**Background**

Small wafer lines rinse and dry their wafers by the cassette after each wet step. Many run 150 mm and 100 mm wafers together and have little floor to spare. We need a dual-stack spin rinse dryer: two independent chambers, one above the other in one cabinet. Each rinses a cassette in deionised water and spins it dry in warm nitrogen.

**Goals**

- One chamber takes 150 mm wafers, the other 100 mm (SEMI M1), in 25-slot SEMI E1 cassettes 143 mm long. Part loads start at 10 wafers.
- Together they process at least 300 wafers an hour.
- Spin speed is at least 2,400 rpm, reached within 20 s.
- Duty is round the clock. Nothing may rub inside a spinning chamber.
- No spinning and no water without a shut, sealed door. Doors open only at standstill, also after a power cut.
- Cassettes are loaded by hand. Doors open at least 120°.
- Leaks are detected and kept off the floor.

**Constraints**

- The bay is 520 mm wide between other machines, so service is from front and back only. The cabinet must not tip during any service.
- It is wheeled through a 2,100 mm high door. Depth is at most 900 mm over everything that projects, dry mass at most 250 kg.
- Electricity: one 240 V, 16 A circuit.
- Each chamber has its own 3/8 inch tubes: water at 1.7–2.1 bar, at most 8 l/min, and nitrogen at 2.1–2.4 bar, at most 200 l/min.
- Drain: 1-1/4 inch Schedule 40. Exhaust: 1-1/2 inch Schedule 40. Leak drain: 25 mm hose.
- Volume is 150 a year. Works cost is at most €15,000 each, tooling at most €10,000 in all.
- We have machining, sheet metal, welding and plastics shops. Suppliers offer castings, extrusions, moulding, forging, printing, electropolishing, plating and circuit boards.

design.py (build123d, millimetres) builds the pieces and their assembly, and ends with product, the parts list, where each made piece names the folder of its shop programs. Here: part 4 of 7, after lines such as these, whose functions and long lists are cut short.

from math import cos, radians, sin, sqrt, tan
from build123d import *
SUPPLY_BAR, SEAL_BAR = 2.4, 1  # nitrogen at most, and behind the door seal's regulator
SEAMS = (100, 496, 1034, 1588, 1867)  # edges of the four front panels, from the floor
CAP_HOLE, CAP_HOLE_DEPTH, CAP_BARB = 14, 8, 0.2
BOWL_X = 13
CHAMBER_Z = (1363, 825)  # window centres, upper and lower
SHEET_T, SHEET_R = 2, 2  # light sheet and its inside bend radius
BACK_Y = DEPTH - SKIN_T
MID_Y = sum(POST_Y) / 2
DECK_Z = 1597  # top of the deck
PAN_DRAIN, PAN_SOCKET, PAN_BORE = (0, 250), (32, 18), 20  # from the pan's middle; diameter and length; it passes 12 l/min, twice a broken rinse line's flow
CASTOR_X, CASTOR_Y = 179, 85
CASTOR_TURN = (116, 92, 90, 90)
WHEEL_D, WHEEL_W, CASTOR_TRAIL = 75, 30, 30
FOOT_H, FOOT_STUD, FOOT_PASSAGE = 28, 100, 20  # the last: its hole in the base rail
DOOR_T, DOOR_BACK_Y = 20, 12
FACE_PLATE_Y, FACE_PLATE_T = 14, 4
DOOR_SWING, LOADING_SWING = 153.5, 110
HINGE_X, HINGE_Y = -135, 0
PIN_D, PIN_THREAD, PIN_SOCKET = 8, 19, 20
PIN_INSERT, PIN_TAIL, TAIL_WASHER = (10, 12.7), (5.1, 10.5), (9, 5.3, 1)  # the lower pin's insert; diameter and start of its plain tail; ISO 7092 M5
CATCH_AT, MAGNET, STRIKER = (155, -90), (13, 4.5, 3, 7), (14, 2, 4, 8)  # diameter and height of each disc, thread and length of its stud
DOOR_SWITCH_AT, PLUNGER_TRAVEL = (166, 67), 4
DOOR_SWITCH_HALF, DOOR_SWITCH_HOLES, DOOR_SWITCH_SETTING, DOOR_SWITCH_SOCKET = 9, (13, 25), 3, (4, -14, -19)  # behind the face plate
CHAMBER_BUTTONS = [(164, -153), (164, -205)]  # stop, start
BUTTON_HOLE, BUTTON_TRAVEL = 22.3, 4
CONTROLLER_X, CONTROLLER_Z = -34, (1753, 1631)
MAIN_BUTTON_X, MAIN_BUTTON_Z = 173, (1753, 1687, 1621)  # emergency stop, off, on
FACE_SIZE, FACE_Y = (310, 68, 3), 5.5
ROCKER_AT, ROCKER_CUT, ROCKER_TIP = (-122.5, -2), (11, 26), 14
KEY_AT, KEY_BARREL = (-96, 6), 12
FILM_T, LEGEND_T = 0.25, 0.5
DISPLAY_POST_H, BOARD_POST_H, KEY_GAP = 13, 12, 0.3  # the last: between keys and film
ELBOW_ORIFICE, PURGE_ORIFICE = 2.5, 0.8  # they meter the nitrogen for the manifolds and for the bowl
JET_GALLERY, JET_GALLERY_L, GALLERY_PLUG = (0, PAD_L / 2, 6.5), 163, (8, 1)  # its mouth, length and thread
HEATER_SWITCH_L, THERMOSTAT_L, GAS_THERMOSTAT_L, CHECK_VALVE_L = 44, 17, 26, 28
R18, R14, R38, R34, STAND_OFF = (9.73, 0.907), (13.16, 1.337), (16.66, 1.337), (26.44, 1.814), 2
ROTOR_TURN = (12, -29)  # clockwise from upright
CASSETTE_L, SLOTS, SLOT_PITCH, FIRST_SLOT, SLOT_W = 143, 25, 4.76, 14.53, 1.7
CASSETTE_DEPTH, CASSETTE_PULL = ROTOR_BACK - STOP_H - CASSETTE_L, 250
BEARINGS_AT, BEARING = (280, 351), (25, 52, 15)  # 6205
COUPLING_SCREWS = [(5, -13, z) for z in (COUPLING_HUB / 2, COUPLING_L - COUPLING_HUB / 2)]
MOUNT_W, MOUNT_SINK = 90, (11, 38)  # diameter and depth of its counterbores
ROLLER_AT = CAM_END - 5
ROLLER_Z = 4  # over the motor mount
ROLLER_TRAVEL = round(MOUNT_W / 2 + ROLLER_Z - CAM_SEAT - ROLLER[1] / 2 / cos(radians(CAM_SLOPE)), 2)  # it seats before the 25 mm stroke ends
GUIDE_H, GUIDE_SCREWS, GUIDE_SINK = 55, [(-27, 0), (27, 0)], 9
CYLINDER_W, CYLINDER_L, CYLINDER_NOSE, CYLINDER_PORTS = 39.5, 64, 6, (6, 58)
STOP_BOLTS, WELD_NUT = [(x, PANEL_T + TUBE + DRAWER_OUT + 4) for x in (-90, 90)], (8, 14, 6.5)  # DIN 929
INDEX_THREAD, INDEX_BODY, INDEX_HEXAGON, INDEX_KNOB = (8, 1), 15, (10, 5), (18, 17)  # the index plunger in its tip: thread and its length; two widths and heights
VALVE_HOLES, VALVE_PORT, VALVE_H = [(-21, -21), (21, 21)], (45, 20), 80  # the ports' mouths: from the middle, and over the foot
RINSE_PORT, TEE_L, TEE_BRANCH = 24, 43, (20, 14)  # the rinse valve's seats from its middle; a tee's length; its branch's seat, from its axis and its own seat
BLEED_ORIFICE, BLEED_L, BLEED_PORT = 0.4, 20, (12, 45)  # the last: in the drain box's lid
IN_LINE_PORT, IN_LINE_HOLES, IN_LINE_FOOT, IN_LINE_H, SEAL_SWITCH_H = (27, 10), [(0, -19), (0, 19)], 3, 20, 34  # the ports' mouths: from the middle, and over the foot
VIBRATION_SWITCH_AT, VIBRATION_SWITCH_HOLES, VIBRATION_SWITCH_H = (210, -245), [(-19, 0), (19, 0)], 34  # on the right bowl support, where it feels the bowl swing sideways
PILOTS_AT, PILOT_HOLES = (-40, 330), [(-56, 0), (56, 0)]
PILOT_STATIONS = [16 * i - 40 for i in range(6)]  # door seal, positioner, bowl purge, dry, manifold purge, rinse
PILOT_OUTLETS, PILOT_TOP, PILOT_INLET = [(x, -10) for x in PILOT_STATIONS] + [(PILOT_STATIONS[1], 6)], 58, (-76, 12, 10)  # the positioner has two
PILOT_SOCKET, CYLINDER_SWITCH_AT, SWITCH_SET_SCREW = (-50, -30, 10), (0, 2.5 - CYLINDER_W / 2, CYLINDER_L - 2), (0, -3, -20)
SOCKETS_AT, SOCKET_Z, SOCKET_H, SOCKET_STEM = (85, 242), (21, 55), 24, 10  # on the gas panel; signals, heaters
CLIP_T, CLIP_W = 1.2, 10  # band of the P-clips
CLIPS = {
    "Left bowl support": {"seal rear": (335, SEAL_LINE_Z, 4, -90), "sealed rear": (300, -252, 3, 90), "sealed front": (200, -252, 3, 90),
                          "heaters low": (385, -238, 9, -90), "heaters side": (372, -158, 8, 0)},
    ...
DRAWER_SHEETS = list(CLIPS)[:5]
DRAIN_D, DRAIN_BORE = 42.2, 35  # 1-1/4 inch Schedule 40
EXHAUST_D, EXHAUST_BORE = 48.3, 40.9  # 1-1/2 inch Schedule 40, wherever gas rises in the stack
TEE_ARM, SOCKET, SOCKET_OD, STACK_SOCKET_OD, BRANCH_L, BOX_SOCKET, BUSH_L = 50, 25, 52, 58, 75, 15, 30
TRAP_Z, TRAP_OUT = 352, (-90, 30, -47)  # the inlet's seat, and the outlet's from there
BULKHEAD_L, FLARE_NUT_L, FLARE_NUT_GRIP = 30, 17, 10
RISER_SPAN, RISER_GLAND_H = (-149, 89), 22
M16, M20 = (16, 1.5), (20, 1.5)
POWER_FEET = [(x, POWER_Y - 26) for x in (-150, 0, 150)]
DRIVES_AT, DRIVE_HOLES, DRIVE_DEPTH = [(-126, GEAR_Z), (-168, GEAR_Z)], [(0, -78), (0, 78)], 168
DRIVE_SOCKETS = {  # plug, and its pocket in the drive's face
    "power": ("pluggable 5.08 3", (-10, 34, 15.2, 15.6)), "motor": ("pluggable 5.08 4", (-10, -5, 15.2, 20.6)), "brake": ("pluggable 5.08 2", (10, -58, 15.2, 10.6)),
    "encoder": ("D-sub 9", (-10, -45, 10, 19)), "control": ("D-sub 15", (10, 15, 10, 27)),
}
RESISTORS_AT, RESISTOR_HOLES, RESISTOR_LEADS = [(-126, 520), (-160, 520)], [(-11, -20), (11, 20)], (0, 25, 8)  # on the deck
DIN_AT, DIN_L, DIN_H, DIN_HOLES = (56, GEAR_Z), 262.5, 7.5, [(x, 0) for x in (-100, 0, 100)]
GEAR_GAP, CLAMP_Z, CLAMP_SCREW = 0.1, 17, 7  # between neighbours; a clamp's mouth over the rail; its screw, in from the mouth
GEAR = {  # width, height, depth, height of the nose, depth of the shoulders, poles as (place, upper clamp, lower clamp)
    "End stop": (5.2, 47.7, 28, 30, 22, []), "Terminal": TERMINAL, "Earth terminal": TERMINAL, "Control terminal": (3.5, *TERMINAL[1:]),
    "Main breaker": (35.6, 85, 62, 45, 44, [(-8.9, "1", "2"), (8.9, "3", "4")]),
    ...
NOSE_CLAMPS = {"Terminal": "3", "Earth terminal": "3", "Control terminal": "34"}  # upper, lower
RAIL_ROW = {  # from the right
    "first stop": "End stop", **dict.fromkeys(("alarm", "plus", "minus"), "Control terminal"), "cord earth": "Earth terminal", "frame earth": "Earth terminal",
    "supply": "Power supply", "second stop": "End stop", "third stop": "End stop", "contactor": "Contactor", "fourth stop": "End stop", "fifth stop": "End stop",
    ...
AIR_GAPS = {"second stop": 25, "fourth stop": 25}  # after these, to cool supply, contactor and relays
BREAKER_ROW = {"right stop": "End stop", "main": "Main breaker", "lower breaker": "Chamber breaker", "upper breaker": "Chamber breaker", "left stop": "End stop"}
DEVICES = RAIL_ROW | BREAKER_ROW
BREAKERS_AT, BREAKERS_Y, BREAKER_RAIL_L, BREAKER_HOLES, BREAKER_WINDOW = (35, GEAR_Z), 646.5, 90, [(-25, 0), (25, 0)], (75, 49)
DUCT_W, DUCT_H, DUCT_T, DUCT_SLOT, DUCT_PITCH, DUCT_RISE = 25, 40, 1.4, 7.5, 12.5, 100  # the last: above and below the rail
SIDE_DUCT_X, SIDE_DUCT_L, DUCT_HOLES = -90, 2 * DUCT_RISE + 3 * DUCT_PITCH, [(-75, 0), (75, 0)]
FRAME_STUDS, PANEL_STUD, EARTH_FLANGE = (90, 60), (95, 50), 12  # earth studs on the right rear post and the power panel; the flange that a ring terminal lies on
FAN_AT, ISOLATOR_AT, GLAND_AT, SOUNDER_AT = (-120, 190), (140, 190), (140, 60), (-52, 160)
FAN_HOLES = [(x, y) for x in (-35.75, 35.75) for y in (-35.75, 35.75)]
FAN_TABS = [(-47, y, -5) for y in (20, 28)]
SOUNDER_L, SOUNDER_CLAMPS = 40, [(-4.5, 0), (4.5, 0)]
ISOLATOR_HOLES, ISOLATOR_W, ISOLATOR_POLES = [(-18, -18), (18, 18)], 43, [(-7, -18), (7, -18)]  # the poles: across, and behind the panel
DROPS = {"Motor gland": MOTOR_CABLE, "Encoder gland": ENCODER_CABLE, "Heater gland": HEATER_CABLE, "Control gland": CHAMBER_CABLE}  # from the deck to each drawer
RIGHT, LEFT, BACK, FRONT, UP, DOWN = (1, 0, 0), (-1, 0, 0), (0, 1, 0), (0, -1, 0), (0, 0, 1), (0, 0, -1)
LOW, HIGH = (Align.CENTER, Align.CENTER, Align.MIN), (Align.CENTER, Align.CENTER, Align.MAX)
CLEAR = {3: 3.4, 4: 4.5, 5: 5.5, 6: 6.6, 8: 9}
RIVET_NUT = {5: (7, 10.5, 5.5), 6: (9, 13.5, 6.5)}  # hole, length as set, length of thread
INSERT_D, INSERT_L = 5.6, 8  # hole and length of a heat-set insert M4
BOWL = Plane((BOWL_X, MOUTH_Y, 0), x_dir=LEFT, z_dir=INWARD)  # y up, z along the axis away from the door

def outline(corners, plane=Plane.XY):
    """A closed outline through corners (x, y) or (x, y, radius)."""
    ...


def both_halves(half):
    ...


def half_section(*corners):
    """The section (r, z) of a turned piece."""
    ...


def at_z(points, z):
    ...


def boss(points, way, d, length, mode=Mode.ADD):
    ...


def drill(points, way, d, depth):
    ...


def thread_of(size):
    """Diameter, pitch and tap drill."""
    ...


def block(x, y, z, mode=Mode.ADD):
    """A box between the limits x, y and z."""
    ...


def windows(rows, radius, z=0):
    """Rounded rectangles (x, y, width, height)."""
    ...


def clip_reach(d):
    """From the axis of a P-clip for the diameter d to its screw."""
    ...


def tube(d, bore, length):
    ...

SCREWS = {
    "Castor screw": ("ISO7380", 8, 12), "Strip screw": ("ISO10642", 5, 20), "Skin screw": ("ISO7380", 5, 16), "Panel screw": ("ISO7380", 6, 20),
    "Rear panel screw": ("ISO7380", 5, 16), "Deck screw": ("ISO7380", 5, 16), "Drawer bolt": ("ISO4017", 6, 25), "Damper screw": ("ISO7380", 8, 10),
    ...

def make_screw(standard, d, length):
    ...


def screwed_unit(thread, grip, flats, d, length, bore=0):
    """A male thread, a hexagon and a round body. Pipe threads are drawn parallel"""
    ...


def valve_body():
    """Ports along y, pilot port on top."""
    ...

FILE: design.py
def make_vibration_switch():
    with BuildPart() as switch:
        extrude(windows([(0, 0, 48, 20)], 4), IN_LINE_FOOT)
        extrude(windows([(0, 0, 26, 24)], 3), IN_LINE_H)
        boss([(0, 0, IN_LINE_H)], UP, 22, VIBRATION_SWITCH_H - IN_LINE_H)
        drill(VIBRATION_SWITCH_HOLES, UP, CLEAR[4], IN_LINE_FOOT)
    return switch.part


def make_process_valve():
    reach, z = VALVE_PORT
    with BuildPart() as valve:
        add(valve_body())
        for s in (-1, 1):
            boss([(0, 0, z)], (0, s, 0), 14, 30)
            boss([(0, s * reach, z)], (0, -s, 0), 19, FLARE_NUT_L)
        drill([(0, -reach, z)], BACK, 6.3, 2 * reach)
    return valve.part


def make_pilot_bank():
    """Six body-ported valves on a bar, with push-in outlets on their tops."""
    with BuildPart() as bank:
        Box(124, 40, 20, align=LOW)
        extrude(windows([(x, 8, 15, 56) for x in PILOT_STATIONS], 2, z=20), 26)
        boss(at_z(PILOT_OUTLETS, PILOT_TOP), DOWN, 9, 12)
        drill(at_z(PILOT_OUTLETS, PILOT_TOP), DOWN, 2.5, 10)
        boss([PILOT_INLET], RIGHT, 11, 14)
        drill([PILOT_INLET], RIGHT, 4, 12)
        boss([(52, 20, 10)], BACK, 12, 20)  # exhaust silencer
        boss([PILOT_SOCKET], BACK, 12, 10)
        drill(PILOT_HOLES, UP, CLEAR[4], 20)
    return bank.part


def make_bulkhead():
    with BuildPart() as union:
        add(screwed_unit(M16[0], BULKHEAD_L, 22, 15, 13))
        boss([(0, 0, 12)], UP, 19, FLARE_NUT_L)
        drill([(0, 0, -BULKHEAD_L)], UP, 6.3, 2 * BULKHEAD_L)
        drill([(0, 0, 29)], DOWN, 9.6, 15)  # takes 3/8 inch tube
    return union.part


def make_flare_nut():
    """With the tube's flared end in it."""
    with BuildPart() as nut:
        add(tube(21, 6.3, FLARE_NUT_L))
        drill([(0, 0)], UP, M16[0], FLARE_NUT_GRIP + 2)
    return nut.part


def make_gland(held):
    """Closed on a tube or cable."""
    return screwed_unit(M16[0], 9, 19, 18, RISER_GLAND_H, bore=held[1])


def make_drawer_socket():
    with BuildPart() as socket:
        add(screwed_unit(M20[0], SOCKET_STEM, 24, 23, SOCKET_H))
        drill([(0, 0, SOCKET_H)], DOWN, 20, 12)
        Cylinder(8, SOCKET_H - 1, align=LOW)  # the contacts' insert
    return socket.part


def make_tie_mount():
    with BuildPart() as mount:
        extrude(windows([(0, 0, 19, 19)], 2), 1.5)
        Box(8, 8, 4.5, align=LOW)
        with Locations((0, 0, 1.5)), PolarLocations(0, 2, angular_range=180):
            Box(8, 4, 1.7, align=LOW, mode=Mode.SUBTRACT)
    return mount.part


def make_clip(d):
    """A P-clip on the face z = 0: the loop's axis lies along y, the legs point to +x."""
    r, reach = d / 2 + CLIP_T, clip_reach(d)
    with BuildPart() as clip:
        extrude(outline([(0, -CLIP_W / 2), (reach + 5, -CLIP_W / 2, 4), (reach + 5, CLIP_W / 2, 4), (0, CLIP_W / 2)]), 2 * CLIP_T)
        boss([(0, -CLIP_W / 2, r)], BACK, 2 * r, CLIP_W)
        drill([(0, -CLIP_W / 2, r)], BACK, d, CLIP_W)
        drill([(reach, 0)], UP, CLEAR[4], 2 * CLIP_T)
    return clip.part


def make_hose_clamp(d):
    with BuildPart() as clamp:
        add(tube(d + 1.4, d, 12))
        block((-10, 10), (d / 2 + 0.2, d / 2 + 9), (0, 12))
    return clamp.part


def make_drain_tee():
    with BuildPart() as tee:
        Cylinder(STACK_SOCKET_OD / 2, 2 * TEE_ARM)
        boss([(0, 0)], FRONT, SOCKET_OD - 1, TEE_ARM)
        drill([(0, 0, -TEE_ARM)], UP, EXHAUST_BORE, 2 * TEE_ARM)
        drill([(0, 0)], FRONT, DRAIN_BORE, TEE_ARM)
        for way, d in ((UP, EXHAUST_D), (DOWN, EXHAUST_D), (FRONT, DRAIN_D)):
            drill([Vector(way) * (TEE_ARM - SOCKET)], way, d + 0.1, SOCKET)
    return tee.part


def make_exhaust_elbow():
    with BuildPart() as elbow:
        boss([(0, -29)], BACK, STACK_SOCKET_OD, TEE_ARM + 29)
        boss([(0, 0)], DOWN, STACK_SOCKET_OD - 1, TEE_ARM)
        drill([(0, -22)], BACK, EXHAUST_BORE + 0.5, TEE_ARM)
        drill([(0, 0)], DOWN, EXHAUST_BORE, TEE_ARM)
        for way in (BACK, DOWN):
            drill([Vector(way) * (TEE_ARM - SOCKET)], way, EXHAUST_D + 0.1, SOCKET)
    return elbow.part


def make_trap():
    """Origin on the inlet's seat; it holds 65 mm of water."""
    x, y, z = TRAP_OUT
    bend = z - y - 25
    with BuildPart() as trap:
        with BuildLine() as run:
            Line((0, 0, 0), (0, 0, bend))
            ThreePointArc((0, 0, bend), (x / 2, 0, bend + x / 2), (x, 0, bend))
            Line((x, 0, bend), (x, 0, z - y))
            TangentArc((x, 0, z - y), TRAP_OUT, tangent=UP)
        with BuildSketch():
            Circle(DRAIN_BORE / 2 + 4)
            Circle(DRAIN_BORE / 2, mode=Mode.SUBTRACT)
        sweep(path=run.line)
        for seat, way in ((Vector(), UP), (Vector(TRAP_OUT), BACK)):
            hub = [(DRAIN_BORE / 2 + 2, -3), (SOCKET_OD / 2, -3), (SOCKET_OD / 2, SOCKET), (DRAIN_D / 2 + 0.05, SOCKET), (DRAIN_D / 2 + 0.05, 0), (DRAIN_BORE / 2 + 2, 0)]
            revolve(outline(hub, Plane(seat, x_dir=RIGHT, z_dir=Vector(RIGHT).cross(Vector(way)))), Axis(seat, way))
    return trap.part


# Bought units: power section, with their backs on z = 0

def make_motor_drive():
    with BuildPart() as drive:
        Box(40, 168, 3, align=LOW)
        Box(40, 143, DRIVE_DEPTH, align=LOW)
        for x in range(-15, 16, 5):  # fins of the heat sink
            block((x - 1.4, x + 1.4), (-84, 84), (5, 47), Mode.SUBTRACT)
        extrude(windows([pocket for _, pocket in DRIVE_SOCKETS.values()], 0.5, z=DRIVE_DEPTH), -8, mode=Mode.SUBTRACT)
        block((-16, 16), (49, 66), (DRIVE_DEPTH, DRIVE_DEPTH + 2))
        drill(DRIVE_HOLES, UP, 5, 3)
    return drive.part


def make_brake_resistor():
    with BuildPart() as resistor:
        Box(29, 50, 2.5, align=LOW)
        Box(15, 50, 16, align=LOW)
        drill(RESISTOR_HOLES, UP, 3.2, 3)
    return resistor.part


def make_duct(length, branches=()):
    """Slotted wiring duct along x. Where another one meets it, or a bundle leaves, the fingers of one wall are broken off."""
    half = DUCT_W / 2
    with BuildPart() as duct:
        extrude(outline(both_halves([(half, 0), (half, DUCT_H - 4), (half - 0.6, DUCT_H - 4), (half - 0.6, DUCT_H - 2), (half, DUCT_H - 2), (half, DUCT_H),
                                     (half - DUCT_T, DUCT_H), (half - DUCT_T, DUCT_T)]), Plane.YZ), length / 2, both=True)
        with Locations((0, 0, 6)):
            with GridLocations(DUCT_PITCH, 0, round(length / DUCT_PITCH), 1):
                Box(DUCT_SLOT, DUCT_W, DUCT_H, align=LOW, mode=Mode.SUBTRACT)
        for x in branches:
            block((x - half, x + half), (-half, 0), (6, DUCT_H), Mode.SUBTRACT)
        drill(DUCT_HOLES, UP, CLEAR[4], DUCT_T)
    return duct.part


def make_duct_cover(length):
    half = DUCT_W / 2
    side = [(half, 0), (half, -2), (half - 0.6, -2), (half, -4), (half + DUCT_T, -4), (half + DUCT_T, DUCT_T, 1)]
    with BuildPart() as cover:
        extrude(outline(both_halves(side), Plane.YZ), length / 2, both=True)
    return cover.part


def make_din_rail(length=DIN_L, holes=DIN_HOLES):
    hat = [(12.5, 1), (12.5, DIN_H), (17.5, DIN_H), (17.5, DIN_H - 1), (13.5, DIN_H - 1), (13.5, 0)]
    with BuildPart() as rail:  # EN 60715, 35 x 7.5
        extrude(outline(both_halves(hat), Plane.YZ), length / 2, both=True)
        drill(holes, UP, CLEAR[4], 1)
    return rail.part


def clamps(name):
    """The mouth of each clamp of a device on the rail, and the way out of it."""
    _, height, _, nose, shoulder, poles = GEAR[name]
    mouths = {clamp: (Vector(x, s * height / 2, CLAMP_Z), Vector(0, s, 0)) for x, *pair in poles for clamp, s in zip(pair, (1, -1)) if clamp}
    for clamp, s in zip(NOSE_CLAMPS.get(name, ""), (1, -1)):
        mouths[clamp] = Vector(0, s * nose / 2, shoulder + 4), Vector(0, s, 0)
    return mouths


def make_rail_device(name):
    """z = 0 on the rail's face."""
    width, height, depth, nose, shoulder, poles = GEAR[name]
    side = [(17.5, 0), (17.5, -1), (16, -1), (16, -5.5), (height / 2, -5.5), (height / 2, shoulder), (nose / 2, shoulder), (nose / 2, depth)]
    with BuildPart() as device:
        extrude(outline(both_halves(side), Plane.YZ), width / 2, both=True)
        for mouth, out in clamps(name).values():
            d, screw = min(6.5, width / len(poles) - 1.2), mouth - out * CLAMP_SCREW
            drill([mouth], -out, d, CLAMP_SCREW + 3)
            drill([(screw.X, screw.Y, shoulder if mouth.Z < shoulder else depth)], DOWN, d, 5)
        if name.endswith("breaker"):  # its toggle, fixed at on
            block((2 - width / 2, width / 2 - 2), (2, 8), (depth, depth + 8))
        if name == "Main breaker":  # test button
            boss([(0, -12, depth)], UP, 7, 1.5)
    return device.part


def make_isolator_body():
    with BuildPart() as body:
        Box(ISOLATOR_W, ISOLATOR_W, 28, align=HIGH)
        for s in (-1, 1):
            drill([(x, s * ISOLATOR_W / 2, z) for x, z in ISOLATOR_POLES], (0, -s, 0), 5, 9)
        drill(ISOLATOR_HOLES, DOWN, 4, 11)
    return body.part


def make_isolator_plate():
    with BuildPart() as plate:
        extrude(windows([(0, 0, 48, 48)], 3), 5)
        drill(ISOLATOR_HOLES, UP, CLEAR[4], 5)
        drill([(0, 0)], UP, 8.1, 5)
    return plate.part


def make_isolator_knob():
    with BuildPart() as knob:
        boss([(0, 0, -SHEET_T)], UP, 8, 10)
        boss([(0, 0, 5.05)], UP, 29, 6)
        extrude(windows([(0, 0, 10, 34)], 3, z=10), 15)
    return knob.part


def make_fan():
    with BuildPart() as fan:  # frame and impeller as one piece
        extrude(windows([(0, 0, 80, 80)], 4), -25)
        drill([(0, 0)], DOWN, 76, 25)
        Cylinder(16, 25, align=HIGH)
        with PolarLocations(26, 4, 45):
            Box(28, 4, 3, align=HIGH)
        with Locations((0, 0, -14)), PolarLocations(25, 7):
            Box(22, 18, 1.2, rotation=(45, 0, 0))
        drill(FAN_HOLES, DOWN, 4, 25)
        for tip, y, z in FAN_TABS:
            block((tip, -40), (y - 1.4, y + 1.4), (z - 0.25, z + 0.25))
    return fan.part


def make_sounder():
    with BuildPart() as sounder:
        revolve(half_section((0, -SOUNDER_L), (10, -SOUNDER_L), (10, -18), (11, -18), (11, 0), (14.5, 0), (14.5, 11, 2), (0, 11)), Axis.Z)
        with Locations((0, 0, 11)), PolarLocations(6, 6):  # sound holes
            Hole(1.25, 5)
        drill(at_z(SOUNDER_CLAMPS, -SOUNDER_L), UP, 4, 8)
    return sounder.part


def make_cable_gland():
    return screwed_unit(M20[0], 9, 25, 23, 27, bore=8.5)


def make_grommet(d, t):
    """For a hole d across in a sheet t thick."""
    r, lip = d / 2, 1.5
    with BuildPart() as grommet:
        revolve(half_section((r - 3, -2, 1), (r + lip, -2), (r + lip, 0), (r, 0), (r, t), (r + lip, t), (r + lip, t + 2), (r - 3, t + 2, 1)), Axis.Z)
    return grommet.part


# Places

def facing(way, x=0, y=0, z=0):
    """A piece's z points this way; on a wall, its y points up."""
    across = RIGHT if way in (UP, DOWN) else Vector(UP).cross(Vector(way))
    return Plane((x, y, z), x_dir=across, z_dir=way).location


def in_bowl(depth, x=0, y=0):
    return BOWL.location * Pos(x, y, depth)


def radial(clock, r, depth):
    """On the bowl's axis: z outward at that clock angle, y toward the door."""
    return BOWL.location * Rot(0, 0, clock) * Pos(0, r, depth) * Rot(-90, 0, 0)


def along_rail(tag):
    """From the middle of its rail to that of a device."""
    row = BREAKER_ROW if tag in BREAKER_ROW else RAIL_ROW
    widths, i = [GEAR[name][0] + GEAR_GAP + AIR_GAPS.get(key, 0) for key, name in row.items()], list(row).index(tag)
    return sum(widths[:i]) + (widths[i] - AIR_GAPS.get(tag, 0) - sum(widths)) / 2


def spread(place, points, z=0):
    return [place * Pos(x, y, z) for x, y in points]


def each(frames, *places):
    return [frame * place for frame in frames for place in places]


def copies(piece, places):
    return [place * piece for place in places]


def screws(name, places):
    return copies(make_screw(*SCREWS[name]), places)


FLIP = Rot(0, 180, 0)
CHAMBERS = [Pos(0, 0, z) for z in CHAMBER_Z]
ROTORS = [chamber * BOWL.location * Rot(0, 0, turn) for chamber, turn in zip(CHAMBERS, ROTOR_TURN)]
DOORS = each(CHAMBERS, facing(FRONT, BOWL_X, DOOR_BACK_Y))
POSITIONERS = each(CHAMBERS, radial(0, MOUNT_W / 2, ROLLER_AT))
CASTORS = [Pos(s * CASTOR_X, y, SEAMS[0]) for y in (CASTOR_Y, 2 * MID_Y - CASTOR_Y) for s in (-1, 1)]
FORKS = [castor * Rot(0, 0, turn) for castor, turn in zip(CASTORS, CASTOR_TURN)]
WHEELS = each(FORKS, facing(BACK, -CASTOR_TRAIL, 0, WHEEL_D / 2 - SEAMS[0]))
FACES = [facing(FRONT, CONTROLLER_X, FACE_Y, z) for z in CONTROLLER_Z]
ROCKERS, KEY_SWITCHES = each(FACES, Pos(*ROCKER_AT)), each(FACES, Pos(*KEY_AT, FILM_T))
EMERGENCY, OFF_BUTTON, ON_BUTTON = [facing(FRONT, MAIN_BUTTON_X, 0, z) for z in MAIN_BUTTON_Z]
RED_BUTTONS, WHITE_BUTTONS = [each(CHAMBERS, facing(FRONT, x, FACE_PLATE_Y, z)) + [main] for (x, z), main in zip(CHAMBER_BUTTONS, (OFF_BUTTON, ON_BUTTON))]
DOOR_SWITCHES = each(CHAMBERS, facing(FRONT, DOOR_SWITCH_AT[0], FACE_PLATE_Y + FACE_PLATE_T, DOOR_SWITCH_AT[1]))
FAN, ISOLATOR, GLAND, SOUNDER = [facing(BACK, x, BACK_Y + SHEET_T, DECK_Z + z) for x, z in (FAN_AT, ISOLATOR_AT, GLAND_AT, SOUNDER_AT)]


# Parts list

WHITE, STEEL, POLISHED = "#f3efd4 plastic", "stainless steel", "polished stainless steel"
MADE = [  # material, finish, pieces
    ("stainless steel 304", STEEL, [
        "Left front post", "Right front post", "Left rear post", "Right rear post", "Cross rail", "Shelf rail", "Base rail", "Side rail", "Castor pad",
        "Drip pan", "Pipe bracket", "Facility panel", "Power panel", "Handle", "Upper hinge pin", "Lower hinge pin", "Bearing spacer", "Positioner clevis",
        "Base plate", "Left bowl support", "Right bowl support", "Valve panel", "Gas panel", "Socket bracket",
        "Controller case", "Controller cover", "Controller shelf", "Deck", "Plate stay", "Coupling guard", "Hold down rail",
        "Lock rod", "Lock cam", "Lock lever", "Front dam", "Rear dam", "Breaker bracket"]),
    ("stainless steel 316L", POLISHED, [
        "Face plate", "Hinge pad", "Mouth ring", "Bowl shell", "Bowl back", "Trough", "Trough end", "Drain tube", "Drive boss", "Manifold pad", "Switch bracket",
        "Nitrogen manifold", "Upper rotor ring", "Lower rotor ring", "Upper rotor plate", "Lower rotor plate", "Rotor hub", "Cassette rail", "Cassette stop",
        "Upper cassette rail", "Retaining rod", "Rod head", "Rotor retainer"]),
    ("stainless steel 17-4PH", POLISHED, ["Spindle shaft"]),
    ("PP", WHITE, [
        "Base panel", "Lower chamber panel", "Upper chamber panel", "Control panel", "Left skin", "Right skin", "Top skin", "Rear cover", "Door",
        "Upper hinge block", "Lower hinge block", "Upper rear cover"]),
    ("UHMW-PE", WHITE, ["Slide strip"]),
    ("acrylic", "clear", ["Window"]),
    ("rubber FKM", WHITE, ["Door seal", "Seal base"]),
    ("silicone", WHITE, ["Manifold gasket", "Slinger"]),
    ("PVDF", WHITE, ["Rinse manifold", "Gas block", "Shaft seal"]),
    ("PFA", WHITE, ["Rod sleeve"]),
    ("acetal (POM)", WHITE, ["Positioner guide"]),
    ("PVC", "grey plastic", ["Drain nipple", "Drain box", "Drain box lid", "Drain branch", "Stack pipe", "Vent pipe", "Tail pipe", "Exhaust pipe"]),
    ("aluminium 6061-T6", "aluminium", ["Bearing housing", "Motor mount"]),
    ("aluminium 6061-T6", "black paint", ["Controller face"]),
    ("aluminium 7075-T6", "aluminium", ["Stop cam"]),
    ("aluminium 5052-H32", "aluminium", ["Power plate"]),
    ("PC", "#24100e plastic", ["Display filter"]),
    ("PC", "#63b85a plastic", ["Keypad overlay"]),
    ("FR4", "green plastic", ["Display board", "Control board"]),
]


def threads(male, size, points, way, length):
    d, pitch, _ = thread_of(size)
    return [{"male": male, "d": d, "pitch": pitch, "from": Vector(p), "to": Vector(p) + Vector(way) * length} for p in points]


def stem(size, length):
    return threads(True, size, [(0, 0)], DOWN, length)


def tapped(size, length, way=UP, points=((0, 0),)):
    return threads(False, size, points, way, length)


def unit(name, material, finish, grams, screwed=None, **more):
    return {"bought": name, "material": material, "finish": finish, "grams": grams, **({"threads": screwed} if screwed else {}), **more}


CLIP_SIZES = sorted({d for clips in CLIPS.values() for _, _, d, _ in clips.values()})
DUCTS = {"Rail duct": DIN_L, "Side duct": SIDE_DUCT_L}
CASTOR = "swivel castor, top plate 77 x 67, 75 x 30 polyurethane, 90 kg"
DAMPER = "rubber buffer mount 30 x 30 M8, two tapped holes"
BUTTON = "push button with metal bezel for a 22 mm hole, momentary, 1 NO + 1 NC"
EMERGENCY_STOP = "emergency stop button 22 mm, head 40 mm, twist to release, 2 NC"
ROCKER = "rocker switch 11 x 26, on-off, 250 V 6 A"
KEY_SWITCH = "key switch 12 mm, two positions, 24 V 1 A"
DOOR_SWITCH = "safety door interlock switch with plunger, two separate NO contacts with a common pin, 30 V 1 A, M8 socket, IP67"
MOTOR = "brushless motor, outer rotor of 22 kg cm2, with optical encoder and M12 sockets, 110 flange, 1/2 hp (375 W), 3000 rpm"  # a loaded rotor has 29 times that inertia
CYLINDER = "air cylinder ISO 21287, double-acting, bore 25, stroke 25"
BUZZER = "piezo panel buzzer for a 22 mm hole, 24 V 20 mA, 80 dB at 1 m"
MAIN_SWITCH = "rotary cam switch 20 A, 2 poles, off-on"
FLARE = unit("flare fitting, 3/8 inch tube to R1/4", "PFA", WHITE, 12, stem(R14, 8))
PILOT_FITTING = unit("push-in fitting, 4 mm tube to M5", "brass C360", "chrome", 4, stem(5, 3.5))
WELD_STUD = unit("weld stud ISO 13918 PT M6 x 16", "stainless steel 316L", STEEL, 4, threads(True, 6, [(0, 0, 0.8)], UP, 15.2))
FLANGE_NUT = unit("serrated flange nut DIN 6923 M6", "stainless steel 304", STEEL, 3.5, tapped(6, 6))
INDEX_PLUNGER = "index plunger M8x1, pin 4, travel 4, no rest position"
BUTTON_THREAD = (22, 1.5)
STAINLESS = {"material": "stainless steel 316", "finish": STEEL}
HARD_STAINLESS = {"material": "stainless steel 17-4PH", "finish": STEEL}  # harder than the sheet that it is clinched in
BOUGHT = {
    "Castor plate": unit(CASTOR, "steel DC01", "zinc steel", 140),
    "Castor fork": unit(CASTOR, "steel DC01", "zinc steel", 190),
    "Castor wheel": unit(CASTOR, "PA6", "black plastic", 120),
    "Levelling foot": unit("levelling foot M12 x 100, base 50 with a fixing lug", "stainless steel 304", STEEL, 260, threads(True, 12, [(0, 0)], UP, FOOT_STUD)),
    **{f"Rivet nut M{d}": unit(f"knurled blind rivet nut M{d}, countersunk head, sheet 1.5-4", "stainless steel 304", STEEL, grams,
                              tapped(d, thread, UP, [(0, 0, -length)]), set=True) for (d, (_, length, thread)), grams in zip(RIVET_NUT.items(), (2, 4.3))},
    "Foot nut": {"bought": "ISO4032 M12", **STAINLESS},
    "Pan socket": unit("weld-on half socket Rp3/4", "stainless steel 304", STEEL, 36, tapped(R34, PAN_SOCKET[1])),
    "Pan outlet": unit("hose tail R3/4 to 25 mm", "PP", "black plastic", 13, stem(R34, 12)),
    "Screw cap": unit(f"barbed cover cap for a {CAP_HOLE} mm counterbore", "PP", WHITE, 0.5, flexible=True),
    "Panel washer": {"bought": "ISO7089 M6", **STAINLESS},
    **dict.fromkeys(("Skin washer", "Cam washer"), unit("large washer DIN 9021 M5, 5.3 x 15 x 1.2", "stainless steel 316", STEEL, 1.5)),
    "Hinge sleeve": unit("headed compression limiter for M6, 8 x 15.5", "stainless steel 304", STEEL, 2.6),
    "Hinge insert": unit("knurled press-in insert M8 x 12.7, for a 10 hole", "stainless steel 304", STEEL, 3.5, tapped(PIN_D, PIN_INSERT[1])),
    "Tail washer": unit("small washer ISO 7092 M5, 5.3 x 9 x 1", "stainless steel 316", STEEL, 0.3),
    "Jam nut": {"bought": "ISO4035 M8", **STAINLESS},
    **{f"{seat} O-ring": {"bought": f"ORING {size}", "material": "rubber FKM"}
       for seat, size in {"Window": "6x2", "Hinge": "6x2", "Pin": "5.5x1.5", "Tail": "5x1.5", "Retainer": "28x2", "Hub": "28x2", "Bolt": "12.5x2"}.items()},
    "Door switch": unit(DOOR_SWITCH, "PA6", "black plastic", 12, tapped(3, 8, LEFT, [(DOOR_SWITCH_HALF, 0, -z) for z in DOOR_SWITCH_HOLES])),
    "Switch plunger": unit(DOOR_SWITCH, "PA6", "black plastic", 2),
    "Door magnet": unit("pot magnet 13 x 4.5 in a sealed stainless case, stud M3 x 7, holds 10 N", "stainless steel 430", STEEL, 4, stem(*MAGNET[2:])),
    "Magnet striker": unit("striker disc for a magnetic catch, 14 x 2, stud M4 x 8", "stainless steel 430", STEEL, 3, stem(*STRIKER[2:])),
    "Index plunger": unit(INDEX_PLUNGER, "stainless steel 304", STEEL, 6, threads(True, INDEX_THREAD, [(0, 0, -1)], DOWN, INDEX_BODY - 1)),
    "Index pin": unit(INDEX_PLUNGER, "stainless steel 304", "black plastic", 6),  # with a knob of PA6
    "Index nut": {"bought": "ISO4035 M8x1", **STAINLESS},
    "Stop nut": unit("hexagon weld nut DIN 929 M8", "stainless steel 304", STEEL, 5.5, tapped(8, WELD_NUT[2])),
    "Rod nut": {"bought": "DIN1587 M8", **STAINLESS},
    "Weld stud": WELD_STUD,
    "Support nut": FLANGE_NUT,
    "Sensor stud": WELD_STUD,
    "Sensor nut": FLANGE_NUT,
    "Leak sensor": unit("optical leak sensor with lead, 24 V 20 mA, PNP output that is on while dry, IP67", "PP", "grey plastic", 12),
    "Upright nut": {"bought": "ISO7040 M5", **STAINLESS},
    "Manifold washer": {"bought": "ISO7089 M4", **STAINLESS},
    "Damper plate": unit(DAMPER, "steel DC01", "zinc steel", 14, tapped(8, 8)),
    "Damper rubber": unit(DAMPER, "rubber NR", "black rubber", 20),

    "Upper cassette": unit("wafer cassette SEMI E1, 150 mm, 25 slots", "PP", "#3f8fc4 plastic", 330, prop=True),
    "Lower cassette": unit("wafer cassette SEMI E1, 100 mm, 25 slots", "PP", "black plastic", 200, prop=True),
    "Upper wafer": unit("wafer SEMI M1, 150 mm", "crystal silicon", "#5d646e plastic", 27.6, prop=True),
    "Lower wafer": unit("wafer SEMI M1, 100 mm", "crystal silicon", "#5d646e plastic", 9.5, prop=True),

    "Shaft key": unit("parallel key DIN 6885 A 6 x 6 x 20", "stainless steel 316", STEEL, 5.3),
    "Coupling key": unit("parallel key DIN 6885 A 5 x 5 x 12", "stainless steel 316", STEEL, 2.2),
    "Shaft nut": unit("lock nut M20 x 1, thin, 27 across flats", "stainless steel 304", STEEL, 15, tapped((20, 1), 6)),
    "Bearing inner ring": {"bought": "BEARING 6205"},  # 2RS C3, greased for life; balls and seals aren't drawn
    "Bearing outer ring": {"bought": "BEARING 6205"},
    "Bearing circlip": unit("bore circlip DIN 472 52 x 2, groove 55 x 2.15", "stainless spring steel 301", STEEL, 8.2, flexible=True),
    "Bearing wave spring": unit("wave spring washer for a 52 mm bearing, 3.5 free, 150 N at 2", "stainless spring steel 301", STEEL, 2.7, flexible=True),
    "Coupling": unit("bellows coupling with keyed clamp hubs, bores 14, 10 N m", "aluminium 6061-T6", "aluminium", 90,
                     tapped(5, 12, LEFT, [(-0.75, y, z) for _, y, z in COUPLING_SCREWS])),
    "Motor case": unit(MOTOR, "aluminium 6061-T6", "black paint", 1900),
    "Motor shaft": unit(MOTOR, "steel C45", "steel", 1280),
    "Cylinder body": unit(CYLINDER, "aluminium 6061-T6", "aluminium", 183, tapped(5, 4.5, LEFT, [(CYLINDER_W / 2, 0, z) for z in CYLINDER_PORTS])),
    "Cylinder rod": unit(CYLINDER, "stainless steel 304", STEEL, 33, tapped(6, 12, UP, [(0, 0, -CYLINDER_NOSE)])),
    "Guide washer": {"bought": "ISO7089 M6", **STAINLESS},
    "Roller pin": {"bought": "ISO2338 5x12"},
    "Roller inner ring": {"bought": "BEARING 625"},
    "Roller outer ring": {"bought": "BEARING 625"},

    "Water fitting": FLARE, "Gas fitting": FLARE,
    "Purge fitting": unit(f"flare fitting with a {PURGE_ORIFICE} orifice, 3/8 inch tube to R1/8, 15 l/min at 2.2 bar", "PFA", WHITE, 11, stem(R18, 6)),
    "Seal fitting": PILOT_FITTING, "Cylinder fitting": PILOT_FITTING,
    "Manifold elbow": unit(f"flare elbow with a {ELBOW_ORIFICE} orifice, 3/8 inch tube to R1/4, 140 l/min at 2.2 bar", "PFA", WHITE, 20, stem(R14, 8)),
    "Check valve": unit("check valve Rp1/4 to R1/4, opens at 0.05 bar", "PFA", WHITE, 14, stem(R14, 8) + tapped(R14, 10, DOWN, [(0, 0, CHECK_VALVE_L)])),
    # It keeps pilots and door seal under pressure if the nitrogen fails
    "Supply fitting": unit("push-in fitting with a check valve, R1/4 to 6 mm tube", "brass C360", "chrome", 30, stem(R14, 11)),
    "Gallery plug": unit("taper screw plug DIN 906 M8 x 1, hexagon socket 4", "stainless steel 316L", STEEL, 2.5, stem(GALLERY_PLUG, 8)),
    "Nozzle": unit("cone spray nozzle R1/8, 0.8 l/min at 2 bar", "PVDF", WHITE, 2, stem(R18, 6)),
    "Process valve": unit("air-operated diaphragm valve, normally closed, 50 mm actuator for 1.3 bar, 3/8 inch flare ends", "PFA", WHITE, 200),  # drawn as an open bore
    "Rinse valve": unit("air-operated diaphragm valve, normally closed, 50 mm actuator for 1.3 bar, Rp1/4 ports", "PFA", WHITE, 190,
                        [port for s in (-1, 1) for port in tapped(R14, 10, (0, -s, 0), [(0, s * RINSE_PORT, VALVE_PORT[1])])]),
    "Valve tee": unit("run tee, R1/4 to 3/8 inch flare, branch Rp1/4", "PFA", WHITE, 22, stem(R14, 8) + tapped(R14, 10, FRONT, [(0, *TEE_BRANCH)])),
    # Its trickle renews the water in the longer supply line every 25 s, and keeps probe and trap wet
    "Bleed fitting": unit(f"compression fitting with a {BLEED_ORIFICE} orifice, 4 mm tube to R1/4, 0.1 l/min at 2 bar", "PFA", WHITE, 8, stem(R14, 8)),
    "Lid fitting": unit("compression fitting, 4 mm tube to R1/8", "PFA", WHITE, 5, stem(R18, 6)),
    # Behind its orifice a split seal or a pulled tube lets the pressure fall, and the switch opens
    "Seal regulator": unit(f"miniature relieving pressure regulator with gauge, reverse flow and a 0.5 inlet orifice, set to {SEAL_BAR} bar, push-in ports 4 mm",
                           "PBT-GF30", "grey plastic", 50),
    "Seal pressure switch": unit("in-line pressure switch, 1 NO, set to 0.55 bar, 30 V 1 A, push-in ports 4 mm, with leads", "PBT-GF30", "black plastic", 32),
    # It opens when a rotor runs without its cassette
    "Vibration switch": unit("vibration switch, adjustable 0.2 to 2 g, 1 NC, 30 V 1 A, IP67, with leads", "PBT-GF30", "black plastic", 30),
    "Pilot bank": unit("solenoid poppet valve bank: one 3/2 normally open, one 5/2, four 3/2 normally closed, 24 V 1 W each", "aluminium 6061-T6", "grey plastic", 480),
    "Block insert": unit("knurled heat-set insert M4 x 8, for a 5.6 hole", "stainless steel 304", STEEL, 0.9, tapped(4, INSERT_L)),
    "Gas filter": unit("in-line gas filter 0.01 micron, 200 l/min, R1/4", "stainless steel 316L", POLISHED, 190, stem(R14, 9)),
    "Pressure switch": unit("pressure switch 0.3 to 2 bar, R1/4, 250 V 4 A", "stainless steel 316L", STEEL, 85, stem(R14, 9)),
    # The jets' back pressure of 0.25 bar closes it, so that the heater runs only while gas flows
    "Heater pressure switch": unit("pressure switch 0.1 to 1 bar, set to 0.15, R1/4, 250 V 4 A, potted leads, IP67", "stainless steel 316L", STEEL, 85, stem(R14, 9)),
    "Gas thermostat": unit("screw-in bimetal thermostat R1/8, opens at 80 C, 250 V 6 A, potted leads, IP67", "stainless steel 316L", STEEL, 25, stem(R18, 6)),
    "Cartridge heater": unit("screw-in cartridge heater 12.5 x 160, R3/8, 240 V 375 W", "stainless steel 316L", STEEL, 150, stem(R38, 10)),
    "Thermostat": unit("bimetal thermal cut-out with manual reset, opens at 110 C, 250 V 10 A, potted leads, IP67", "bakelite", "black plastic", 6),
    "Blanket heater": unit("silicone blanket heater 152 x 197, 240 V 290 W, with thermostat 60 C and thermal fuse, vulcanised-in 2-pin socket 250 V, IP67", "silicone", "#b5482e plastic", 95),
    "Resistivity probe": unit("resistivity probe 0.01/cm with a 10k thermistor, R1/4", "PVDF", "black plastic", 45, stem(R14, 10)),
    "Bulkhead": unit("bulkhead union, 3/8 inch tube, M16 x 1.5", "PFA", WHITE, 25, stem(M16, BULKHEAD_L)),
    "Bulkhead nut": unit("bulkhead nut M16 x 1.5", "PVDF", WHITE, 2, tapped(M16, 5)),
    "Flare nut": unit("flare nut for 3/8 inch tube, M16 x 1.5", "PVDF", WHITE, 5, tapped(M16, FLARE_NUT_GRIP + 2)),
    **dict.fromkeys(["Riser gland", *DROPS], unit("cable gland M16 x 1.5, 4.5 to 10 mm", "PA6", "grey plastic", 6, stem(M16, 9))),
    "Riser nut": unit("gland lock nut M16 x 1.5", "PA6", "grey plastic", 1.3, tapped(M16, 5)),
    **{f"Clip {d}": unit(f"nylon P-clip {d} mm, 10 wide, M4", "PA6", "black plastic", 0.7) for d in CLIP_SIZES},
    "Tie mount": unit("self-adhesive cable tie mount 19 x 19", "PA6", WHITE, 0.7),
    "Loom grommet": unit("rubber grommet, hole 16, sheet 3", "rubber EPDM", "black rubber", 1.8),
    "Earth stud": {**WELD_STUD, "bought": f"earthing weld stud M6 x 16, flange {EARTH_FLANGE}"},
    "Earth nut": FLANGE_NUT,
    "Signal socket": unit("panel socket M23, 19 pins, 60 V 8 A, thread M20 x 1.5, IP67", "zinc", "chrome", 45, stem(M20, SOCKET_STEM)),
    "Heater socket": unit("panel socket M23, 5 pins and earth, 630 V 28 A, thread M20 x 1.5, IP67, with a potting well behind", "zinc", "chrome", 45, stem(M20, SOCKET_STEM)),
    "Socket nut": unit("lock nut M20 x 1.5", "brass C360", "chrome", 5, tapped(M20, 3)),
    "Cylinder switch": unit("reed switch for a 4 mm cylinder slot, 1 NO, 30 V 0.1 A, with leads", "PA6", "black plastic", 2, tapped(2, 5, BACK, [SWITCH_SET_SCREW])),
    "Drain hose": unit("hose 38 x 46, 104 long", "silicone", "#2f5fa8 plastic", 65, flexible=True),
    "Hose clamp": unit("worm-drive hose clamp 32 to 50, band 12", "stainless steel 304", STEEL, 24),
    "Drain coupler": unit("flexible pipe coupler 1-1/4 inch", "rubber EPDM", "black rubber", 52, flexible=True),
    "Coupler clamp": unit("worm-drive hose clamp 40 to 60, band 12", "stainless steel 304", STEEL, 26),
    "Drain tee": unit("reducing tee 1-1/2 x 1-1/2 x 1-1/4 inch Schedule 40, sockets", "PVC", "grey plastic", 170),
    "Reducing bush": unit("reducing bush 1-1/2 x 1-1/4 inch Schedule 40", "PVC", "grey plastic", 18),
    "Exhaust elbow": unit("elbow 1-1/2 inch Schedule 40, sockets", "PVC", "grey plastic", 160),
    "Trap": unit("P-trap 1-1/4 inch, sockets", "PVC", "grey plastic", 280),

    "Button barrel": unit(BUTTON, "zinc", "chrome", 25, stem(BUTTON_THREAD, 14)),
    "Red button": unit(BUTTON, "PA6", "#d21e1e plastic", 3),
    "White button": unit(BUTTON, "PA6", WHITE, 3),
    "Button nut": unit(BUTTON, "PA6", "black plastic", 2, tapped(BUTTON_THREAD, 5, DOWN)),
    "Button contacts": unit(BUTTON, "PA6", "dark grey plastic", 30),
    "Emergency barrel": unit(EMERGENCY_STOP, "zinc", "chrome", 25, stem(BUTTON_THREAD, 14)),
    "Emergency head": unit(EMERGENCY_STOP, "PA6", "#c01818 plastic", 20),

    "Emergency nut": unit(EMERGENCY_STOP, "PA6", "black plastic", 2, tapped(BUTTON_THREAD, 5, DOWN)),
    "Emergency contacts": unit(EMERGENCY_STOP, "PA6", "dark grey plastic", 30),
    "Emergency legend": unit("legend plate 50 mm for an emergency stop", "PC", "#f2dc3c plastic", 1),
    "Rocker housing": unit(ROCKER, "PA6", "black plastic", 5),
    "Rocker": unit(ROCKER, "PC", "#2a1210 plastic", 1),
    "Key switch": unit(KEY_SWITCH, "zinc", "chrome", 14, stem((KEY_BARREL, 1), 24)),
    "Key cylinder": unit(KEY_SWITCH, "zinc", "chrome", 4),
    "Program key": unit(KEY_SWITCH, "brass C260", "chrome", 5),
    "Key switch nut": unit(KEY_SWITCH, "brass C360", "chrome", 1, tapped((KEY_BARREL, 1), 2.5)),
    "Display standoff": {"bought": f"STANDOFF M3x{DISPLAY_POST_H}"},
    "Board standoff": {"bought": f"STANDOFF M3x{BOARD_POST_H}"},

    "Case nut": {"bought": "CLINCH M4", **HARD_STAINLESS},
    "Deck nut": {"bought": "CLINCH M5", **HARD_STAINLESS},
    "Stay stud": WELD_STUD,
    "Stay nut": FLANGE_NUT,
    "Motor drive": unit("speed drive for a brushless motor, 0.4 kW, with mains filter, brake chopper, ramp stop on mains loss, two-channel safe stop 1 "
                        "with safe torque off, and a standstill output, 240 V single phase", "PC", "dark grey plastic", 1000),
    "Heater relay": unit("DIN rail solid-state relay, 11 wide, 240 V 6 A, input 24 V", "PBT-GF30", "black plastic", 50),
    "Brake resistor": unit("brake resistor 100 ohm 50 W in an aluminium case, with leads", "aluminium 6061-T6", "brass", 35),
    "DIN rail": unit(f"DIN rail EN 60715 35 x 7.5, {DIN_L} long", "galvanised steel DX51D", "zinc steel", 95),
    "Breaker rail": unit(f"DIN rail EN 60715 35 x 7.5, {BREAKER_RAIL_L} long", "galvanised steel DX51D", "zinc steel", 33),
    "Power supply": unit("DIN rail power supply 240 V to 24 V 1.5 A", "PC", "dark grey plastic", 120),
    "Contactor": unit("DIN rail contactor 25 A, 3 poles and 1 NO auxiliary, suppressed coil 24 V", "PA6-GF30", "grey plastic", 230),
    "Main breaker": unit("DIN rail circuit breaker C16 with 30 mA earth leakage trip, type F, 2 poles", "PA6-GF30", "light grey plastic", 230),
    "Chamber breaker": unit("DIN rail circuit breaker C10, 1 pole", "PA6-GF30", "light grey plastic", 115),
    "Terminal": unit("DIN rail terminal 2.5 mm2, three clamps", "PA6", "grey plastic", 11),
    "Earth terminal": unit("DIN rail earth terminal 2.5 mm2, three clamps, bonded to the rail", "PA6", "#8fb43a plastic", 14),
    "Control terminal": unit("DIN rail terminal 1.5 mm2, four clamps", "PA6", "grey plastic", 7),
    "End stop": unit("DIN rail end stop", "PA6", "grey plastic", 4.5),
    **{name: unit(f"slotted wiring duct 25 x 40, {length} long", "PVC", "grey plastic", round(0.14 * length)) for name, length in DUCTS.items()},
    **{f"{name} cover": unit(f"cover for a wiring duct 25 wide, {length} long", "PVC", "grey plastic", round(0.07 * length)) for name, length in DUCTS.items()},
    "Isolator body": unit(MAIN_SWITCH, "PA6-GF30", "dark grey plastic", 75, tapped(4, 11, DOWN, ISOLATOR_HOLES)),
    "Isolator plate": unit(MAIN_SWITCH, "PC", "#f2dc3c plastic", 12),
    "Isolator knob": unit(MAIN_SWITCH, "PC", "#c01818 plastic", 10),
    "Fan": unit("fan 80 x 25, 24 V 2 W", "PBT-GF30", "black plastic", 80, tapped(4, 25, DOWN, FAN_HOLES)),
    "Sounder": unit(BUZZER, "PA6", "black plastic", 20, stem(BUTTON_THREAD, 18)),
    "Sounder nut": unit(BUZZER, "PA6", "black plastic", 2, tapped(BUTTON_THREAD, 5, DOWN)),
    "Cable gland": unit("cable gland M20 x 1.5, cable 6 to 12", "PA6", "grey plastic", 10, stem(M20, 9)),
    "Gland nut": unit("gland lock nut M20 x 1.5", "PA6", "grey plastic", 2, tapped(M20, 6)),
}


# Bodies, joins and joints. n is 1 for the upper chamber and its controller, 2 for the lower.

LEVELS = {1: "upper", 2: "lower"}


def numbered(name, *numbers):
    return [f"{name}-{i}" for i in numbers]


def share(n, name, count=1):
    """The n-th set of count copies of a piece."""
    return numbered(name, *range((n - 1) * count + 1, n * count + 1))


def shares(n, *pieces):
    """The same for several pieces, each a name or (name, count)."""
    return [copy for piece in pieces for copy in (share(n, piece) if isinstance(piece, str) else share(n, *piece))]


def every(name, count):
    return share(1, name, count)


def rotor_rails(n):
    return every("Upper cassette rail" if n == 1 else "Cassette rail", 6)


def joined(kind, firsts, seconds):
    return [[a, b, kind] for a in firsts for b in seconds]


def pointing(place, way=UP):
    return Plane(place).from_local_coords(way) - place.position


def joint(name, kind, on, place, way, span=None, **more):
    """The body that it moves has its name."""
    return {"name": name, "type": kind, "on": on, "moves": name, "at": place.position, "axis": pointing(place, way), **({"range": span} if span else {}), **more}


def clip_list():
    """Each P-clip as (copy of the sheet, sheet, name, diameter, copy, its screw), in the order of the copies."""
    rows = [(n, sheet, name, clip[2]) for size in CLIP_SIZES for n, sheets in ((1, CLIPS), (2, DRAWER_SHEETS)) for sheet in sheets
            for name, clip in CLIPS[sheet].items() if clip[2] == size]
    return [(*row, f"Clip {row[3]}-{sum(other[3] == row[3] for other in rows[:i])}", f"Clip screw-{i}") for i, row in enumerate(rows, 1)]


def chamber_bodies(n):
    level, title = LEVELS[n], LEVELS[n].title()
    return {
        f"{level} rotor": shares(1, f"{title} rotor ring", f"{title} rotor plate") + rotor_rails(n) + shares(
            n, "Rotor hub", ("Cassette stop", 2), ("Retaining rod", 2), ("Rod head", 2), ("Rod sleeve", 2), ("Rod nut", 2), "Rotor retainer", "Retainer O-ring",
            "Rotor bolt", "Bolt O-ring", "Spindle shaft", ("Shaft key", 2), "Coupling key", "Slinger", ("Bearing inner ring", 2), "Bearing spacer", "Stop cam", "Shaft nut",
            "Coupling", ("Coupling screw", 2), "Motor shaft"),
        f"{level} cassette": shares(1, f"{title} cassette", (f"{title} wafer", SLOTS)),
        f"{level} positioner": shares(n, "Cylinder rod", "Positioner clevis", "Roller pin", "Roller inner ring"),
        f"{level} roller": share(n, "Roller outer ring"),
        f"{level} door": shares(n, "Door", "Window", ("Window screw", 4), "Door seal", "Seal base", "Window O-ring", "Duct plug", "Handle", ("Handle screw", 4),
                                "Magnet striker"),
        f"{level} door switch": share(n, "Switch plunger"),
        f"{level} stop": share(n, "Red button"),
        f"{level} start": share(n, "White button"),
        f"{level} rocker": share(n, "Rocker"),
        f"{level} key": share(n, "Key cylinder") + ["Program key-1"] * (n == 2),
    }


def chamber_joints(n):
    level, i = LEVELS[n], n - 1
    upright = {f"{level} rotor": -ROTOR_TURN[i]}
    return [
        joint(f"{level} rotor", "hinge", "cabinet", ROTORS[i] * Pos(0, 0, BEARINGS_AT[0]), UP),
        # Pushed in by hand, the cassette stays on its stops by the axis's slope
        joint(f"{level} cassette", "slide", f"{level} rotor", ROTORS[i] * Pos(0, 0, CASSETTE_DEPTH), DOWN, (0, CASSETTE_PULL), comes_out=True,
              holds_by="hand", after={**upright, f"{level} door": LOADING_SWING}),
        joint(f"{level} positioner", "slide", "cabinet", POSITIONERS[i] * Pos(0, 0, GUIDE_H / 2), DOWN, (0, ROLLER_TRAVEL), after=upright),
        joint(f"{level} roller", "hinge", f"{level} positioner", POSITIONERS[i] * Pos(0, 0, ROLLER_Z), BACK),
        # The magnet holds the door shut on its switch; at the start the seal, drawn slack, swells 3 mm and locks it in the bowl mouth
        joint(f"{level} door", "hinge", "cabinet", CHAMBERS[i] * Pos(HINGE_X, HINGE_Y), DOWN, (0, DOOR_SWING), holds_by=shares(n, "Door magnet", "Magnet striker")),
        joint(f"{level} door switch", "slide", "cabinet", DOOR_SWITCHES[i], UP, (0, PLUNGER_TRAVEL)),
        joint(f"{level} stop", "slide", "cabinet", RED_BUTTONS[i], DOWN, (0, BUTTON_TRAVEL)),
        joint(f"{level} start", "slide", "cabinet", WHITE_BUTTONS[i], DOWN, (0, BUTTON_TRAVEL)),
        joint(f"{level} rocker", "hinge", "cabinet", ROCKERS[i], LEFT, (0, ROCKER_TIP), holds_by=shares(n, "Rocker housing", "Rocker")),
        joint(f"{level} key", "hinge", "cabinet", KEY_SWITCHES[i], DOWN, (0, 90), holds_by=shares(n, "Key switch", "Key cylinder")),
    ]


def chamber_joins(n):
    def own(*pieces):
        return shares(n, *pieces)

    title = LEVELS[n].title()
    ring, plate, cassette = [[f"{title} {name}-1"] for name in ("rotor ring", "rotor plate", "cassette")]
    return [
        *joined("weld", own("Mouth ring", "Switch bracket", ("Hinge pad", 2)) + share(2 * n - 1, "Weld stud", 4), own("Face plate")),
        *joined("weld", own("Mouth ring", "Bowl back", "Trough", "Trough end", ("Manifold pad", 2)), own("Bowl shell")),
        *joined("weld", own("Trough", "Drive boss", "Drain tube") + share(2 * n, "Weld stud", 4), own("Bowl back")),
        *joined("weld", own("Trough end"), own("Trough")),
        *joined("glue", own(("Blanket heater", 2)), own("Bowl shell")),
        *joined("weld", own("Rotor hub", ("Cassette stop", 2)), plate),
        *joined("weld", rotor_rails(n), ring + plate),
        *[[head, rod, "weld"] for head, rod in zip(own(("Rod head", 2)), own(("Retaining rod", 2)))],
        *joined("rests", every(f"{title} wafer", SLOTS), cassette),
        *joined("press", own("Shaft seal"), own("Drive boss")),
        *joined("glue", own("Seal base"), own("Door seal")),  # vulcanised
        *joined("weld", own(("Stop nut", 2), "Front dam", "Rear dam", "Sensor stud"), own("Base plate")),
        *joined("weld", share(n + 7, "Earth stud"), own("Nitrogen manifold")),
        *joined("press", own("Block insert"), own("Rinse manifold")),  # set hot, so that the plastic flows into its knurl
        *joined("press", own("Hinge insert"), own("Lower hinge block")),
        *joined("press", own(("Bearing inner ring", 2), "Slinger"), own("Spindle shaft")),
        *joined("press", share(2 * n - 1, "Bearing outer ring"), own("Bearing housing")),
        *joined("snap", own(("Bearing circlip", 2)), own("Bearing housing")),
        *[[mount, seat, "glue"] for mount, seat in zip(own(("Tie mount", 4)), own("Face plate", "Face plate", "Cylinder body") + share(2 * n - 1, "Coupling guard"))],
        *[[stud, sheet, "weld"] for stud, sheet in zip(own(("Earth stud", 2)), own("Base plate", "Left bowl support"))],
        *joined("clamp", own("Coupling"), own("Spindle shaft", "Motor shaft")),
        *joined("press", own("Roller pin"), own("Positioner clevis", "Roller inner ring")),
        *joined("glue", own("Drain nipple", "Drain box lid", "Drain branch"), own("Drain box")),
        *joined("clamp", own(("Hose clamp", 2), "Drain tube", "Drain nipple"), own("Drain hose")),
        *joined("clamp", own(("Coupler clamp", 2)) + numbered("Drain branch", n, n + 2), own("Drain coupler")),
        *joined("glue", own("Controller face", "Keypad overlay"), own("Display filter")),
        *joined("snap", own("Rocker housing"), own("Controller face")),
        *joined("press", own(("Display standoff", 6)), own("Controller face")),  # standoffs and sheet nuts clinch themselves by a serrated collar
        *joined("press", own(("Board standoff", 6)), own("Controller case")),
    ]


POSTS = shares(1, "Left front post", "Right front post", "Left rear post", "Right rear post")
FRONT_PANELS = shares(1, "Base panel", "Lower chamber panel", "Upper chamber panel", "Control panel")
RAIL_GEAR = {tag: f"{name}-{list(DEVICES.values())[:i].count(name)}" for i, (tag, name) in enumerate(DEVICES.items(), 1)}


def rivet_nuts():
    """The frame's rivet nuts, by the member that they are set in and the way that they face."""
    small, large = every("Rivet nut M5", 54), every("Rivet nut M6", 24)
    rails = numbered("Side rail", 2, 4, 1, 3, 5, 6, 7, 8)  # under top skin, deck and slide strips
    on_rails = small[20:24] + small[42:]
    return [
        *[(post, (LEFT, RIGHT)[i // 2], small[5 * i:5 * i + 5]) for i, post in enumerate(POSTS[::2] + POSTS[1::2])],
        *[(post, FRONT, large[i:16:2]) for i, post in enumerate(POSTS[:2])],
        *[(post, BACK, small[24 + i:42:2]) for i, post in enumerate(POSTS[2:])],
        *[(rail, UP, on_rails[2 * i:2 * i + 2]) for i, rail in enumerate(rails)],
        *[(rail, UP, large[i:i + 3:2]) for rail, i in zip(every("Shelf rail", 4), (16, 20, 17, 21))],
    ]


def cabinet_joins():
    """The frame is TIG welded, and the drain is cemented."""
    joins = [join for member, _, nuts in rivet_nuts() for join in joined("stake", nuts, [member])]
    for n in (1, 2):  # front and rear, left and right, upper and lower
        joins += joined("weld", shares(n, ("Cross rail", 3), ("Shelf rail", 2)), POSTS[2 * n - 2:2 * n])
        joins += joined("weld", shares(n, "Base rail", ("Side rail", 2), ("Hold down rail", 2)), POSTS[n - 1::2])
        joins += joined("weld", share(n + 2, "Side rail", 2), numbered("Shelf rail", n, n + 2))
        joins += joined("weld", numbered("Castor pad", n, n + 2) + ["Drip pan-1"], share(n, "Base rail"))
        joins += joined("weld", share(n, "Castor pad", 2), numbered("Cross rail", 3 * n - 2))
        joins += joined("weld", share(n, "Pipe bracket"), share(n + 2, "Shelf rail"))
        joins += joined("weld", share(n, "Stay stud"), share(2 * n, "Side rail"))
    return joins + [
        *joined("glue", ["Stack pipe-1", "Drain branch-3", "Vent pipe-1"], ["Drain tee-1"]),
        *joined("glue", ["Stack pipe-1", "Drain branch-4", "Reducing bush-1"], ["Drain tee-2"]),
        *joined("glue", ["Tail pipe-1"], ["Reducing bush-1"]),
        *joined("glue", ["Tail pipe-1", "Drain branch-5"], ["Trap-1"]),
        *joined("glue", ["Vent pipe-1", "Exhaust pipe-1"], ["Exhaust elbow-1"]),
        *[join for n, panel in enumerate(FRONT_PANELS, 1) for join in joined("press", share(n, "Screw cap", 4), [panel])],
        *joined("weld", ["Pan socket-1", *POSTS], ["Drip pan-1"]),
        *joined("weld", shares(1, "Lock cam", "Lock lever"), ["Lock rod-1"]),
        *joined("weld", ["Breaker bracket-1"], ["Cross rail-6"]),
        *joined("weld", ["Controller shelf-1"], ["Deck-1"]),  # spot welds
        *joined("press", share(1, "Case nut", 2), ["Controller shelf-1"]),
        *joined("press", share(2, "Case nut", 2) + every("Deck nut", len(POWER_FEET)), ["Deck-1"]),
        *[[device, "Breaker rail-1" if tag in BREAKER_ROW else "DIN rail-1", "snap"] for tag, device in RAIL_GEAR.items()],
        *[[duct.replace("-", " cover-"), duct, "snap"] for duct in shares(1, ("Rail duct", 2), "Side duct")],
        *joined("weld", numbered("Earth stud", 5, 6), ["Right rear post-1"]),
        *joined("weld", ["Earth stud-7"], ["Power panel-1"]),
        *joined("glue", ["Tie mount-9"], ["Right front post-1"]),
    ]


# Order of assembly

def put(what, way=None, travel=30):
    step = {"put": [what] if isinstance(what, str) else what}
    return step if way is None else {**step, "from": way, "travel": travel}


def lead(what, *moves):
    """moves: (way, length), from the piece's place outward."""
    return {**put(what), "path": [Vector(way) * length for way, length in moves]}


def group(name, *steps):
    return {"group": name, "steps": list(steps)}


def clip_steps(n, sheet, way):
    clips, fasteners = zip(*[row[4:] for row in clip_list() if row[:2] == (n, sheet)])
    return [put(list(clips), way), put(list(fasteners), way)]
